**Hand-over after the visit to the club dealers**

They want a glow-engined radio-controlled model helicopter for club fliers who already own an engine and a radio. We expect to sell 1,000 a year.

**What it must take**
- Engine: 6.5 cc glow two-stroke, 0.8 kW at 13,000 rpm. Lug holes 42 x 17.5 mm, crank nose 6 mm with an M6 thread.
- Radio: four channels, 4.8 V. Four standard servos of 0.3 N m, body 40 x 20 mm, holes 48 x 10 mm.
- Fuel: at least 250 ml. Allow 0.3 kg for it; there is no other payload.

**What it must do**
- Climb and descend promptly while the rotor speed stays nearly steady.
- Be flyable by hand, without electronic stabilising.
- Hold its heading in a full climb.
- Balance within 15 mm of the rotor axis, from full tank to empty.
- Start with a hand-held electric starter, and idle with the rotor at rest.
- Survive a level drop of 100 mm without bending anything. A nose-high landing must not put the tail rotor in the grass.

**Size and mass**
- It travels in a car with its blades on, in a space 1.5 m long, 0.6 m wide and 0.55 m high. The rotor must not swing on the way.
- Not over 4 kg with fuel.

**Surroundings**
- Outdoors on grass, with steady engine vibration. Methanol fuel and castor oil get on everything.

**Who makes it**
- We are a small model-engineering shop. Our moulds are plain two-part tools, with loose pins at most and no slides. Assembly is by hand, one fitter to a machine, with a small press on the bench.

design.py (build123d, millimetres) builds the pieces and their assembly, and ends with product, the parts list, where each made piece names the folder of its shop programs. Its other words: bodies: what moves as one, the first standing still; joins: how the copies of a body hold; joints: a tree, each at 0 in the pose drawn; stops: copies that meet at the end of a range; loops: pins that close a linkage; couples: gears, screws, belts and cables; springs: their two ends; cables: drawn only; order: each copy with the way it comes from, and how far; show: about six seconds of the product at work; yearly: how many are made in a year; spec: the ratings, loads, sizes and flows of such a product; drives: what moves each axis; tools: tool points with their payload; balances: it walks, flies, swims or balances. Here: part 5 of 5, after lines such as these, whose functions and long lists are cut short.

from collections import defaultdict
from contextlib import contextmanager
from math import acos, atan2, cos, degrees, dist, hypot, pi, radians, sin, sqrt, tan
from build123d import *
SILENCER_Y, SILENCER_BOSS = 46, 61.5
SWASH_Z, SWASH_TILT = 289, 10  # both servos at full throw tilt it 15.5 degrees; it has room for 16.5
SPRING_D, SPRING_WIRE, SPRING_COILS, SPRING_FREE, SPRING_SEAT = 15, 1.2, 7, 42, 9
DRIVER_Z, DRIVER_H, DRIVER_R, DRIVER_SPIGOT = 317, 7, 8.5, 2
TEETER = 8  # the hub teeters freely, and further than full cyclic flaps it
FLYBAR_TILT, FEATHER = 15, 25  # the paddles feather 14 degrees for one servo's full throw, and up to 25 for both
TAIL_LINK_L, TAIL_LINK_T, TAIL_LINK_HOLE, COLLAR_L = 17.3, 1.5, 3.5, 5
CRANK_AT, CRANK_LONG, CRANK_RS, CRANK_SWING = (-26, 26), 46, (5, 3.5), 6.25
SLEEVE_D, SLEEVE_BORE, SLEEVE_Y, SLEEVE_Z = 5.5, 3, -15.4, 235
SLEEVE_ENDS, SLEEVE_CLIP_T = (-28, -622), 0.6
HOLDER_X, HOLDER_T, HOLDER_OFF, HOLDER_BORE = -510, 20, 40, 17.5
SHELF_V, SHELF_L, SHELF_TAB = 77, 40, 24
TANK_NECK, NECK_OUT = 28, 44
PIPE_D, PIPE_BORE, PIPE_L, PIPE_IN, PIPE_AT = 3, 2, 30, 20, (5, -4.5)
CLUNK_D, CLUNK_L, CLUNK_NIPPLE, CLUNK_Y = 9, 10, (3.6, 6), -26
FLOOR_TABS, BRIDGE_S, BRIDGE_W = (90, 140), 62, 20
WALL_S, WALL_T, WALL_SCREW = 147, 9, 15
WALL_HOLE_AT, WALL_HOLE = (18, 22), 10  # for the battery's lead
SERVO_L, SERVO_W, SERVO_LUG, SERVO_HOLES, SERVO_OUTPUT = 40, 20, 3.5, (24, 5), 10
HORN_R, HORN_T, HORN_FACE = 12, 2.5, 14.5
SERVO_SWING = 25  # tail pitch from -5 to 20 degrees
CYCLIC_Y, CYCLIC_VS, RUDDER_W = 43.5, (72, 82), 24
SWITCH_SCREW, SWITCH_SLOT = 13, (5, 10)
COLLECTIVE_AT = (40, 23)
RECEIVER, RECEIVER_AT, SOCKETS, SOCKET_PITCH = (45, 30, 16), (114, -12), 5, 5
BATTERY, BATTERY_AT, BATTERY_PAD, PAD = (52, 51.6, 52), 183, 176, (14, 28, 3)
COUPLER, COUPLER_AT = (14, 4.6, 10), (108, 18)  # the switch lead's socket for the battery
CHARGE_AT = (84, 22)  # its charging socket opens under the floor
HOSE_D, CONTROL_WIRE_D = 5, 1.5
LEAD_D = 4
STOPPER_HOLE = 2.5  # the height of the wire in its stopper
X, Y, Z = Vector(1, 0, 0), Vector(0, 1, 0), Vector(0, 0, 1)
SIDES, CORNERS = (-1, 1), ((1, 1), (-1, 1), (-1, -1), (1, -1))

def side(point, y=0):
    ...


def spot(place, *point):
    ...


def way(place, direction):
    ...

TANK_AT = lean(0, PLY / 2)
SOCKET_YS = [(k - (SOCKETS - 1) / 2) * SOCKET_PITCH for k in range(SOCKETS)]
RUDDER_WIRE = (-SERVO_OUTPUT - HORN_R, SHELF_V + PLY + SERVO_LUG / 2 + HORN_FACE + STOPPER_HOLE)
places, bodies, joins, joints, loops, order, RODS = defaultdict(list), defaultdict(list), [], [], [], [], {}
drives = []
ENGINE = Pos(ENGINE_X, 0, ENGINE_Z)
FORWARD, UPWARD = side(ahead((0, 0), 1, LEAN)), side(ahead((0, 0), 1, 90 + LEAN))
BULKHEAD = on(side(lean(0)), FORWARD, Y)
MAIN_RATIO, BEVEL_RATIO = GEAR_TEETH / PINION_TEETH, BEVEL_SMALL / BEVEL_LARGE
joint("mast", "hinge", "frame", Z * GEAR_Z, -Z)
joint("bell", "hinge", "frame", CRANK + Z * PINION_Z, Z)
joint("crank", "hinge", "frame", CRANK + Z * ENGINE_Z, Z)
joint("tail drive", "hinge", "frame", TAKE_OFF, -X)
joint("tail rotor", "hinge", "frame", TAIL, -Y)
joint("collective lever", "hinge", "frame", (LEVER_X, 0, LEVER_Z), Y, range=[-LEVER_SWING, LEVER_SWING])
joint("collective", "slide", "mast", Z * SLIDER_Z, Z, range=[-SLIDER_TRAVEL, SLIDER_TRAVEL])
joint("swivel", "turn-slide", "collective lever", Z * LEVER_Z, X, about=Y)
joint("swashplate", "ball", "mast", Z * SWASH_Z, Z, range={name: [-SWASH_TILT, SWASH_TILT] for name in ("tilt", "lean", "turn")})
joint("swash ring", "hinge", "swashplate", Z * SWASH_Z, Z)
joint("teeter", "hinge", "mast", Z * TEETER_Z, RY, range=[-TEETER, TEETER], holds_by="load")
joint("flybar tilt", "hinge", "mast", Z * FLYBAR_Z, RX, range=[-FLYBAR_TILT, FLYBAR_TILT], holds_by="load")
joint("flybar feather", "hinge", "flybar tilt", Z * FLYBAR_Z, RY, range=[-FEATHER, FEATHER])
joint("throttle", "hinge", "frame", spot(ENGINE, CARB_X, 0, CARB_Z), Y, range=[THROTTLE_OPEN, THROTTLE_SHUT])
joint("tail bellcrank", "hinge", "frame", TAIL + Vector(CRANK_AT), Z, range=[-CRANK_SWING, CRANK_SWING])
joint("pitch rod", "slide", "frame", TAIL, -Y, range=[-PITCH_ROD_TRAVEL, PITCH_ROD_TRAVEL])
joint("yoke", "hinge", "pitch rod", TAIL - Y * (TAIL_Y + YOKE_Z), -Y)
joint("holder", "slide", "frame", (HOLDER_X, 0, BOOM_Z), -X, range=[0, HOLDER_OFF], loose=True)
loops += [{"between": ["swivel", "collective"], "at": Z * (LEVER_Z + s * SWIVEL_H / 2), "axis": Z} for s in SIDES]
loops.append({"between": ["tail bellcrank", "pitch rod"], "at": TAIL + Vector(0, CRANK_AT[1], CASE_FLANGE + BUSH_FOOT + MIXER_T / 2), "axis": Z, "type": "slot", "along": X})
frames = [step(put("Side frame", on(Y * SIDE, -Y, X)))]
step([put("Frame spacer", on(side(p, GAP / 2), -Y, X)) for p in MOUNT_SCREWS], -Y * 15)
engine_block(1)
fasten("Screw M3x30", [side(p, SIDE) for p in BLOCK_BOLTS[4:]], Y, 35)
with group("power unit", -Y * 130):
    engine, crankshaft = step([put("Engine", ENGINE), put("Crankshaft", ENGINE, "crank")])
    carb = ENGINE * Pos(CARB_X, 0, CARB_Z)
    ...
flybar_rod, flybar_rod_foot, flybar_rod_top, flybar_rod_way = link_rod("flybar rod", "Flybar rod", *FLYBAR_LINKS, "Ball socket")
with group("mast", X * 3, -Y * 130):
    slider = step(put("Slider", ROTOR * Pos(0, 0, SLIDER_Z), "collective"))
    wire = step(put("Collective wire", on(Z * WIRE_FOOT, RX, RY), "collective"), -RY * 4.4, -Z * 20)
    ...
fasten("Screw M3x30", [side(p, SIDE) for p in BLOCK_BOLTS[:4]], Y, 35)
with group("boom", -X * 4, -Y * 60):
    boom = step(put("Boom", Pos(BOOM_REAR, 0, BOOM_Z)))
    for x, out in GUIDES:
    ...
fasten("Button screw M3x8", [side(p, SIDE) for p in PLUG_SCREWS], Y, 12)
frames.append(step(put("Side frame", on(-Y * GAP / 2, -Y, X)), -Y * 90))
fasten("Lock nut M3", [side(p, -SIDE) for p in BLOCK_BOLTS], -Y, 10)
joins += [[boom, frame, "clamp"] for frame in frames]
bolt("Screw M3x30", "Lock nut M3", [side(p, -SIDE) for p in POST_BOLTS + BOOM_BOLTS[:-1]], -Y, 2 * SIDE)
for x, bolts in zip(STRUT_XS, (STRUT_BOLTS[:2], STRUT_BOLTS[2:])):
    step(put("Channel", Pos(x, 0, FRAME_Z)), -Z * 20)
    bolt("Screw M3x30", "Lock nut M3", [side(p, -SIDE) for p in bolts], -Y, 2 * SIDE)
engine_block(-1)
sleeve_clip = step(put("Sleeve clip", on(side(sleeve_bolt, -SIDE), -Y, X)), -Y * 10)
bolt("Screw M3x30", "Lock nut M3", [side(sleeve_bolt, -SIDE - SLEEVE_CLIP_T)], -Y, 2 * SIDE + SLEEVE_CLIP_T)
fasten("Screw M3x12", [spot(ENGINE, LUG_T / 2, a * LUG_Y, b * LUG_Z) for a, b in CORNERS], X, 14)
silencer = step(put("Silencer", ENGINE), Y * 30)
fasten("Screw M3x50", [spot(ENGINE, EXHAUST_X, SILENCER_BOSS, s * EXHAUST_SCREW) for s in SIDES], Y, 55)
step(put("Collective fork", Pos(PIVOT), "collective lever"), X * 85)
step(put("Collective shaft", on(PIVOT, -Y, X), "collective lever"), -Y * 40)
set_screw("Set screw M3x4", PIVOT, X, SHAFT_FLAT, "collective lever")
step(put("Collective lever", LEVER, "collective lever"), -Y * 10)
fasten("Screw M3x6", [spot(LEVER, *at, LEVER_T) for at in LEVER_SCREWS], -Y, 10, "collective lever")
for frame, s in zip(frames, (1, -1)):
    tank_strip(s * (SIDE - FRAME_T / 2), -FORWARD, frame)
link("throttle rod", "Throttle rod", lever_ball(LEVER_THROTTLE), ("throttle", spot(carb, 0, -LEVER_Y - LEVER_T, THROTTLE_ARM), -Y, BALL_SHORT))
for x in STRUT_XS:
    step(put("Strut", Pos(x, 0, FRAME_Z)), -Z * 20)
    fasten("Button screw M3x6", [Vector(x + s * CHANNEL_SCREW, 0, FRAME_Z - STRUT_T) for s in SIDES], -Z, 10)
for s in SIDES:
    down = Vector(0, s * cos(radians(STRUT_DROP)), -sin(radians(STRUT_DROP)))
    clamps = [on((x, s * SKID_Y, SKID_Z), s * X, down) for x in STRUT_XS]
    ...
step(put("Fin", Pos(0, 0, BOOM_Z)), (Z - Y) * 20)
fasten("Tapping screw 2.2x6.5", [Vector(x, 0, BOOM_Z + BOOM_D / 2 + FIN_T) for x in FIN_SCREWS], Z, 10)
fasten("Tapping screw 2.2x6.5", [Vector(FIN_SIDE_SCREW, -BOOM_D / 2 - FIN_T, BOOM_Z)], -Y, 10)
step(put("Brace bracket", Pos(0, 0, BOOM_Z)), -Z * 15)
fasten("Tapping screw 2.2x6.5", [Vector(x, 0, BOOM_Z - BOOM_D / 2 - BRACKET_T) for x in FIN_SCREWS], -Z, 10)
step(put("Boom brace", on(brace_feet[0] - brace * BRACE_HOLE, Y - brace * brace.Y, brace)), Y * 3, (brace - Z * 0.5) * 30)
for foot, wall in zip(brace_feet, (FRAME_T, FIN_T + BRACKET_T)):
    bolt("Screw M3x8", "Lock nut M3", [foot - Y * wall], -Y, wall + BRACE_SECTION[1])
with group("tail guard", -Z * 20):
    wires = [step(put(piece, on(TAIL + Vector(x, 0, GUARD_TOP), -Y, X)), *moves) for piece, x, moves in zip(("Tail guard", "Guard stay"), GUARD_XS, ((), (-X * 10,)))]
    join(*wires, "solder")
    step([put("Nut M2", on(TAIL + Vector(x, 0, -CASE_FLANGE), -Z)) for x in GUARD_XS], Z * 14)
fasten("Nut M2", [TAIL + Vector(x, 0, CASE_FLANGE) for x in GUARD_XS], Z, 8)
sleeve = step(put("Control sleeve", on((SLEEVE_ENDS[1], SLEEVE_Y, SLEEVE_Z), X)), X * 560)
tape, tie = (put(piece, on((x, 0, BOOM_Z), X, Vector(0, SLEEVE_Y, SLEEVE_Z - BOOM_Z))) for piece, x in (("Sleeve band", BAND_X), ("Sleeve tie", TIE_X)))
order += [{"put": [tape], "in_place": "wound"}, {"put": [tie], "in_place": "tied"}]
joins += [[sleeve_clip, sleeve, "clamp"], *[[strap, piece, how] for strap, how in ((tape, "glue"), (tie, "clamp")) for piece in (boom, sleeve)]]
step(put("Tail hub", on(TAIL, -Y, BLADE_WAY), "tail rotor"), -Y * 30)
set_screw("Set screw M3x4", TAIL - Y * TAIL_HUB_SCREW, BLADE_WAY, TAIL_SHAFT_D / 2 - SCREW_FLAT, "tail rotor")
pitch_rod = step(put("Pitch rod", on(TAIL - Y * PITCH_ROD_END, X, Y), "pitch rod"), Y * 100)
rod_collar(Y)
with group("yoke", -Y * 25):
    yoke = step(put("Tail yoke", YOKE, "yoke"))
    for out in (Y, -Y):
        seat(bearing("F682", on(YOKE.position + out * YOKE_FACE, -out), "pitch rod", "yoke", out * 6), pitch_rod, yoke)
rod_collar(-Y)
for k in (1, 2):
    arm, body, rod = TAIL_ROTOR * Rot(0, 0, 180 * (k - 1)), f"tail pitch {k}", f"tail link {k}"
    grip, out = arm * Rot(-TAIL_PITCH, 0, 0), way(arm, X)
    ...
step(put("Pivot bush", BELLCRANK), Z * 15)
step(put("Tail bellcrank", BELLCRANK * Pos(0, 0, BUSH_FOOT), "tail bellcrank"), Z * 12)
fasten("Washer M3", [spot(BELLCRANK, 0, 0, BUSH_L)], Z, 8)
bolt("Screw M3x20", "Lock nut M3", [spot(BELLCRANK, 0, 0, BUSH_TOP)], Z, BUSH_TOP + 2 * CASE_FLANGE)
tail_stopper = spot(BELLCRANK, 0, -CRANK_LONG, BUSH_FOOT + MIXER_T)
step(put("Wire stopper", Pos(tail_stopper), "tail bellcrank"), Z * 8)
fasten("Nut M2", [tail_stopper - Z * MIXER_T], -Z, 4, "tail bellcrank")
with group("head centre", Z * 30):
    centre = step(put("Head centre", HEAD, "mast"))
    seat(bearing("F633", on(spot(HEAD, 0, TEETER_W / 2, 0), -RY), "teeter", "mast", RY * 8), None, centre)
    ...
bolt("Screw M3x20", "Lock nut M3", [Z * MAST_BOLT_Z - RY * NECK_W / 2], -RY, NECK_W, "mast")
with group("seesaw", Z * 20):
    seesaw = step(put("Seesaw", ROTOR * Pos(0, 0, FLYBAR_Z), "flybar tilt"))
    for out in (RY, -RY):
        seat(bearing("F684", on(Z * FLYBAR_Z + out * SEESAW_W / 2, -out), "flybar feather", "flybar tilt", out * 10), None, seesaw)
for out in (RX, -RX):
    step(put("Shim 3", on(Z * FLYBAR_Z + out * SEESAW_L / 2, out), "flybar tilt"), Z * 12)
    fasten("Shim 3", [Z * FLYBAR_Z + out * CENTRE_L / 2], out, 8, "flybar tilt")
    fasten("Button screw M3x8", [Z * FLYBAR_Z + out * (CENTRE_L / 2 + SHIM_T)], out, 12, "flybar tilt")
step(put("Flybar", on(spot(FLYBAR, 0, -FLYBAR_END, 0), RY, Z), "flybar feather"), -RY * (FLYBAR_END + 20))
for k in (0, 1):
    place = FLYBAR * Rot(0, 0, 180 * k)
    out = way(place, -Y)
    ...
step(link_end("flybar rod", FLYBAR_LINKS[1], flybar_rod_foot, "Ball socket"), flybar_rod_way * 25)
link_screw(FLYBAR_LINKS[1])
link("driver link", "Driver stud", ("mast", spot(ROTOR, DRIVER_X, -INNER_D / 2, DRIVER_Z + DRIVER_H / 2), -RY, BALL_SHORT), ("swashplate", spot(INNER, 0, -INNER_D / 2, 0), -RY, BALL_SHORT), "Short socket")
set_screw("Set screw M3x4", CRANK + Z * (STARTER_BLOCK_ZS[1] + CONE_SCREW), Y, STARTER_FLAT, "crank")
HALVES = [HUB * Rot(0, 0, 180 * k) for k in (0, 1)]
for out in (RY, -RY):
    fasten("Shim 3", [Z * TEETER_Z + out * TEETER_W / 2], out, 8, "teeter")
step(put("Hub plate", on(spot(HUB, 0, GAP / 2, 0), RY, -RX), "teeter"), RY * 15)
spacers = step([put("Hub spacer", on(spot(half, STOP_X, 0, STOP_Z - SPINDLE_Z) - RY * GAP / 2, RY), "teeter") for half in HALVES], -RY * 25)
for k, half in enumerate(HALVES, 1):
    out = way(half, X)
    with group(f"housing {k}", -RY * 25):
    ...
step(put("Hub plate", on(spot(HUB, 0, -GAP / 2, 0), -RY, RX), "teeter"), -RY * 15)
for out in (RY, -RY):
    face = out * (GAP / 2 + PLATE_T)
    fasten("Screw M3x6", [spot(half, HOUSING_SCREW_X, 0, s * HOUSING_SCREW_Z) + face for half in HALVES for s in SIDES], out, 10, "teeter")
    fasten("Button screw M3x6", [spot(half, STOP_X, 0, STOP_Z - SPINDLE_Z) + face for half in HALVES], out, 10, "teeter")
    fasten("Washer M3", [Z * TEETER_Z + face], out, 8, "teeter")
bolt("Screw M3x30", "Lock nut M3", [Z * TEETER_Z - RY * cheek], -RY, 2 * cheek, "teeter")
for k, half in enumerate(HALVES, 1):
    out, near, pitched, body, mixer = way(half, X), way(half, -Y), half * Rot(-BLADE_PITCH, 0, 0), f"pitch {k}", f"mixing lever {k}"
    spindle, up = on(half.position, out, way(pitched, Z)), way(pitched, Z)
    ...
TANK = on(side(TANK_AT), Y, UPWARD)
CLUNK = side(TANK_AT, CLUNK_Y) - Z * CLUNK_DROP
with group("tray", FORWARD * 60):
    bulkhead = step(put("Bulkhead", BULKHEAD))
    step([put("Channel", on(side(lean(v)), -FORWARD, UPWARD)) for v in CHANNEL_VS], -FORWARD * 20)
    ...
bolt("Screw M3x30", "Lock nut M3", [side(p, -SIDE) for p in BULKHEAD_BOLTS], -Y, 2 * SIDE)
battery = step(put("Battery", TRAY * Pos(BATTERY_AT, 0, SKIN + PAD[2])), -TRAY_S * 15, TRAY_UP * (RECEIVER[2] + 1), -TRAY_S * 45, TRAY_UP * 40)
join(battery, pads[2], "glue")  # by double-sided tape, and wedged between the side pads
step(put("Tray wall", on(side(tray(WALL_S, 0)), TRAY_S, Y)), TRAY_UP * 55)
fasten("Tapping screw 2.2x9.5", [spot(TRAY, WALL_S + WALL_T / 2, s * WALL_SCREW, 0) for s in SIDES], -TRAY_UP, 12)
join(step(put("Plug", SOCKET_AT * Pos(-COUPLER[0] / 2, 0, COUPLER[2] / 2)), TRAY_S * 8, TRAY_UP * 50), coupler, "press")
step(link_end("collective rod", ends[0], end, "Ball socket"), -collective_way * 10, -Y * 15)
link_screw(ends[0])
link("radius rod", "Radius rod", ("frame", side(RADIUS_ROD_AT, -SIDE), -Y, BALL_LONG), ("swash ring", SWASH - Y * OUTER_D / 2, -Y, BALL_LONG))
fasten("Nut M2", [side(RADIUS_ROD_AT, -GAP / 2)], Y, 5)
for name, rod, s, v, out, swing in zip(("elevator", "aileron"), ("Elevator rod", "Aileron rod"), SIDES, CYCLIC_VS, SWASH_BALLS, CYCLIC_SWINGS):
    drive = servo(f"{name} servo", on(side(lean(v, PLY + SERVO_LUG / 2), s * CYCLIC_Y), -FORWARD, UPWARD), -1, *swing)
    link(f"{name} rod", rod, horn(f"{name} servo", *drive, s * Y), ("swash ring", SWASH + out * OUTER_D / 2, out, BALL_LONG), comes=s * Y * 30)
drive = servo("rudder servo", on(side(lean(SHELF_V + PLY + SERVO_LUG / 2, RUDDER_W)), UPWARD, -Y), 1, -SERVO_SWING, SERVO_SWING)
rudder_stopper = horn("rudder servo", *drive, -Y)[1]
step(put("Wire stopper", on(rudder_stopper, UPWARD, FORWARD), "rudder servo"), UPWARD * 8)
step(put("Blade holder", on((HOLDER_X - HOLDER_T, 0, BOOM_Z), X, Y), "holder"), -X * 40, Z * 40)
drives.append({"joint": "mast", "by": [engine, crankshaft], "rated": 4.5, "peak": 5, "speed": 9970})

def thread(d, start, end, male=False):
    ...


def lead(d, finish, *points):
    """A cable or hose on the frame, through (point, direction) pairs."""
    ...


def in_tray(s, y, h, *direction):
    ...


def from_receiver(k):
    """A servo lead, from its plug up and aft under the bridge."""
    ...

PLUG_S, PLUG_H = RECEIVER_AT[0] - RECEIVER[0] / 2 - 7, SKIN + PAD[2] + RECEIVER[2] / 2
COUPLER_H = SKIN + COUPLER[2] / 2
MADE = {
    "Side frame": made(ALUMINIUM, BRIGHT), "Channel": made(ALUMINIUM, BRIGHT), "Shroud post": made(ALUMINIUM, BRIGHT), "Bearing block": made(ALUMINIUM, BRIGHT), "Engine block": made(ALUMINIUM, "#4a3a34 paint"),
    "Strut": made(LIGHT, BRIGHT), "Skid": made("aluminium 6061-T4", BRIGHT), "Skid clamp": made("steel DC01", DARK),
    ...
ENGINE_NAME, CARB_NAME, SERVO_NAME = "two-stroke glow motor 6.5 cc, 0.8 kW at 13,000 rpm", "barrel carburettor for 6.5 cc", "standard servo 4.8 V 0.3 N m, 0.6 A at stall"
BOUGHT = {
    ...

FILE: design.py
    "Servo output": {"bought": SERVO_NAME, "finish": "white plastic", "material": "PA6", "grams": 3, "threads": [thread(2, (0, 0, HORN_FACE - 1.5), (0, 0, HORN_FACE - 7.5))]},
    "Servo horn": {"bought": "splined four-arm servo horn", "finish": "#e6e2d2 plastic", "material": "PA6"},
    "Wire stopper": {"bought": "linkage stopper M2 for 1.5 mm wire", "finish": "steel", "material": "brass", "threads": [thread(2, (0, 0, -5), (0, 0, 0), True)]},
    "Rod collar": {"bought": "shaft collar 2 mm", "finish": "steel", "material": "brass", "threads": [thread(2, (3.5, 0, COLLAR_L / 2), (1, 0, COLLAR_L / 2))]},
    "Hose clip": {"bought": "worm-drive hose clip 16-25", "finish": "#8a7f62 paint", "material": "steel", "grams": 11},
    "Sleeve band": {"bought": "self-adhesive cloth tape 22 mm", "finish": "black plastic", "material": "fabric", "grams": 2, "flexible": True},
    "Sleeve tie": {"bought": "cable tie 2.5 x 100", "finish": "black plastic", "material": "PA6", "flexible": True},
    "Sleeve clip": {"bought": "P-clip 5.5 mm", "finish": "steel", "material": "steel", "flexible": True},
    "Tank bung": {"bought": "tank bung 26 mm, two holes", "finish": "black rubber", "material": "silicone"},
    "Receiver": {"bought": "four-channel radio receiver 4.8 V with built-in aerial and throttle failsafe", "finish": "black plastic", "material": "ABS", "grams": 45},
    "Plug": {"bought": "keyed three-pin servo plug, 3 A", "finish": "black plastic", "material": "PA6", "grams": 1},
    "Battery socket": {"bought": "keyed three-pin lead socket, 3 A", "finish": "black plastic", "material": "PA6", "grams": 1},
    "Battery": {"bought": "NiCd battery pack 4.8 V 2800 mAh, four C cells, with 5 A resettable fuse and lead", "finish": "#24262b plastic", "material": "steel", "grams": 320},
    "Switch": {"bought": "slide switch 4 A", "finish": "steel", "material": "steel", "grams": 6, "threads": [thread(2, (0, s * SWITCH_SCREW, 0), (0, s * SWITCH_SCREW, -2.5)) for s in SIDES]},
}
WIRE = "#4a2428 rubber"
BLADE_PULL, BLADE_CENTRE = 570, 340  # newtons at 1,660 rpm, and where they act
HOSE = "#d9d4c0 rubber"
control_wire = lead(CONTROL_WIRE_D, "steel", (rudder_stopper + UPWARD * STOPPER_HOLE, -FORWARD), (spot(BULKHEAD, *RUDDER_WIRE, -2), -FORWARD), ((SLEEVE_ENDS[0], SLEEVE_Y, SLEEVE_Z), -X), ((SLEEVE_ENDS[1], SLEEVE_Y, SLEEVE_Z), -X), (tail_stopper + Vector(24, 0, STOPPER_HOLE), -X), (tail_stopper + Z * STOPPER_HOLE, -X))
control_wire["through"][0][0], control_wire["through"][-1][0] = "rudder servo", "tail bellcrank"
FEED_END, VENT_END = (spot(TANK, s * PIPE_AT[0], PIPE_AT[1], NECK_OUT + PIPE_L - PIPE_IN) for s in SIDES)
FLOWN = ("mast", "collective servo", "elevator servo", "aileron servo", "rudder servo", "flybar tilt", "teeter")
FLIGHT = ((360, 38, 0, 0, 0, 0, 0), (720, -40, 0, 0, 22, 0, 0), (1080, -20, 18, 0, 10, 8, 2), (1440, 0, 0, 18, -22, -8, -2), (1800, 0, 0, 0, 0, 0, 0))

product = {
    "name": "Glow-engined model helicopter",
    "yearly": 1000,
    "pieces": {**{name: {"folder": name.lower().replace(" ", "_").replace("-", "_"), **entry} for name, entry in MADE.items()}, **BOUGHT},
    "bodies": dict(bodies),
    "joins": joins,
    "joints": joints,
    "loops": loops,
    "stops": [{"joint": "teeter", "at": s * TEETER, "between": [spacer, centre]} for s, spacer in zip((1, -1), spacers)] + [{"joint": "flybar tilt", "at": s * FLYBAR_TILT, "between": [seesaw, centre]} for s in SIDES],
    "couples": [
        {"follows": "bell", "drive": "mast", "ratio": MAIN_RATIO, "between": [pinion, gear]},
        {"follows": "crank", "drive": "bell", "ratio": 1, "friction": True, "between": [clutch, lining]},
        {"follows": "tail drive", "drive": "bell", "ratio": BEVEL_RATIO, "between": [front_large, front_small]},
        {"follows": "tail rotor", "drive": "tail drive", "ratio": BEVEL_RATIO, "between": [rear_large, rear_small]},
        {"follows": "tail bellcrank", "drive": "rudder servo", "ratio": CRANK_SWING / SERVO_SWING, "cable": True},
    ],
    "springs": [{"copy": spring, "from": ["swashplate", Z * (SWASH_Z + SPRING_SEAT)], "to": ["mast", Z * DRIVER_Z]}],
    "drives": drives,
    "tools": [{"on": tank, "at": side(TANK_AT), "payload_kg": 0.3}],  # its fuel
    "balances": True,
    # One rail: the battery gives 4.8 V and up to 3 A through its fuse, its plug and the switch to the receiver's fifth socket. Switched off, it is charged through the socket in the floor.
    # The receiver feeds and signals each servo (0.6 A at stall, with its own driver and potentiometer) through a three-wire lead of 0.25 mm2.
    # There is no brake and no stop button: the trim of the collective servo shuts the carburettor, and if the signal is lost the failsafe sets idle, which opens the clutch.
    "cables": [
        control_wire,
        lead(LEAD_D, WIRE, in_tray(BATTERY_AT - BATTERY[0] / 2, *WALL_HOLE_AT, -1, 0, 0), in_tray(WALL_S - 1, *WALL_HOLE_AT, -1, 0, 0), in_tray(COUPLER_AT[0] + COUPLER[0], COUPLER_AT[1], COUPLER_H, -1, 0, 0)),
        lead(LEAD_D, WIRE, in_tray(COUPLER_AT[0] - COUPLER[0] / 2, COUPLER_AT[1], COUPLER_H, -1, 0, 0), in_tray(88, 15, 28, 0, 0, 1), in_tray(BRIDGE_S + 4, 5, 44.5, -1, 0, 0)),
        lead(LEAD_D, WIRE, in_tray(*CHARGE_AT, COUPLER[0], 0, 0, 1), in_tray(CHARGE_AT[0] - 2, CHARGE_AT[1], 32, -0.3, 0, 1), in_tray(BRIDGE_S, 9, 44, -0.3, -1, 0)),
        lead(LEAD_D, WIRE, in_tray(BRIDGE_S + 4, -4, 44.5, 1, 0, 0), in_tray(PLUG_S - 8, -3, 34, 0, 0, -1), in_tray(PLUG_S - 8, -2, PLUG_H + 8, 0, 0, -1), in_tray(PLUG_S, RECEIVER_AT[1] + SOCKET_YS[4], PLUG_H, 1, 0, 0)),
        lead(LEAD_D, WIRE, in_tray(PLUG_S, RECEIVER_AT[1] + SOCKET_YS[3], PLUG_H, -1, 0, 0), in_tray(PLUG_S - 8, 1, PLUG_H - 2, 0, 1, 0), in_tray(PLUG_S - 8, 9, PLUG_H, 0, 1, 0.4), in_tray(COLLECTIVE_AT[0] + SERVO_L / 2, 20, COLLECTIVE_AT[1], -1, 0, 0)),
        lead(LEAD_D, WIRE, *from_receiver(0), ((140, -16, 185), (-0.5, 0, 1)), ((120, -29.5, 204), -Y), (spot(BULKHEAD, -CYCLIC_Y, CYCLIC_VS[0] - 15, 34.75), -FORWARD)),
        lead(LEAD_D, WIRE, *from_receiver(1), ((154, 8, 180), (0, 0.4, 1)), ((132, 14, 208), (-1, 0, 0.3)), ((119, 29.5, 206), Y), (spot(BULKHEAD, CYCLIC_Y, CYCLIC_VS[1] - 16, 34.75), -FORWARD)),
        lead(LEAD_D, WIRE, *from_receiver(2), ((150, 6, 178), (0, 0.2, 1)), (spot(BULKHEAD, 6, SHELF_V - 18, RUDDER_W + SERVO_W / 2), -FORWARD)),
        # Fuel: from the clunk to the feed pipe inside the tank, and on to the carburettor; the silencer's pressure comes in by the vent pipe
        lead(HOSE_D, HOSE, (CLUNK + Y * (CLUNK_L + CLUNK_NIPPLE[1]), Y), (spot(TANK, -PIPE_AT[0], PIPE_AT[1], NECK_OUT - PIPE_IN), Y)),
        lead(HOSE_D, HOSE, (FEED_END, Y), (FEED_END + Vector(-17, 17, 0), -X), ((20, 44, 140), (-1, -0.5, -0.1)), (spot(carb, 8.5, 23.5, 0), -X - Y)),
        lead(HOSE_D, HOSE, (VENT_END, Y), (VENT_END + Vector(-17, 17, 0), -X), ((26, 54, 148), (-1, -0.4, 0)), (spot(ENGINE, 56, SILENCER_Y, 23), -Z)),
    ],
    "order": order,
    "show": [{"move": {"holder": HOLDER_OFF}, "seconds": 0.5}, *[{"move": dict(zip(FLOWN, move)), "seconds": 1.1, "steady": True} for move in FLIGHT]],
    "spec": {
        "grams": 3100,
        "volts": 4.8,
        "loads": [{"joint": "mast", "newton_metres": 5}, *[{"on": f"Main blade-{k}", "newtons": BLADE_PULL, "way": way(half, X), "at": spot(half, BLADE_CENTRE, 0, 0)} for k, half in enumerate(HALVES, 1)]],
    },
}
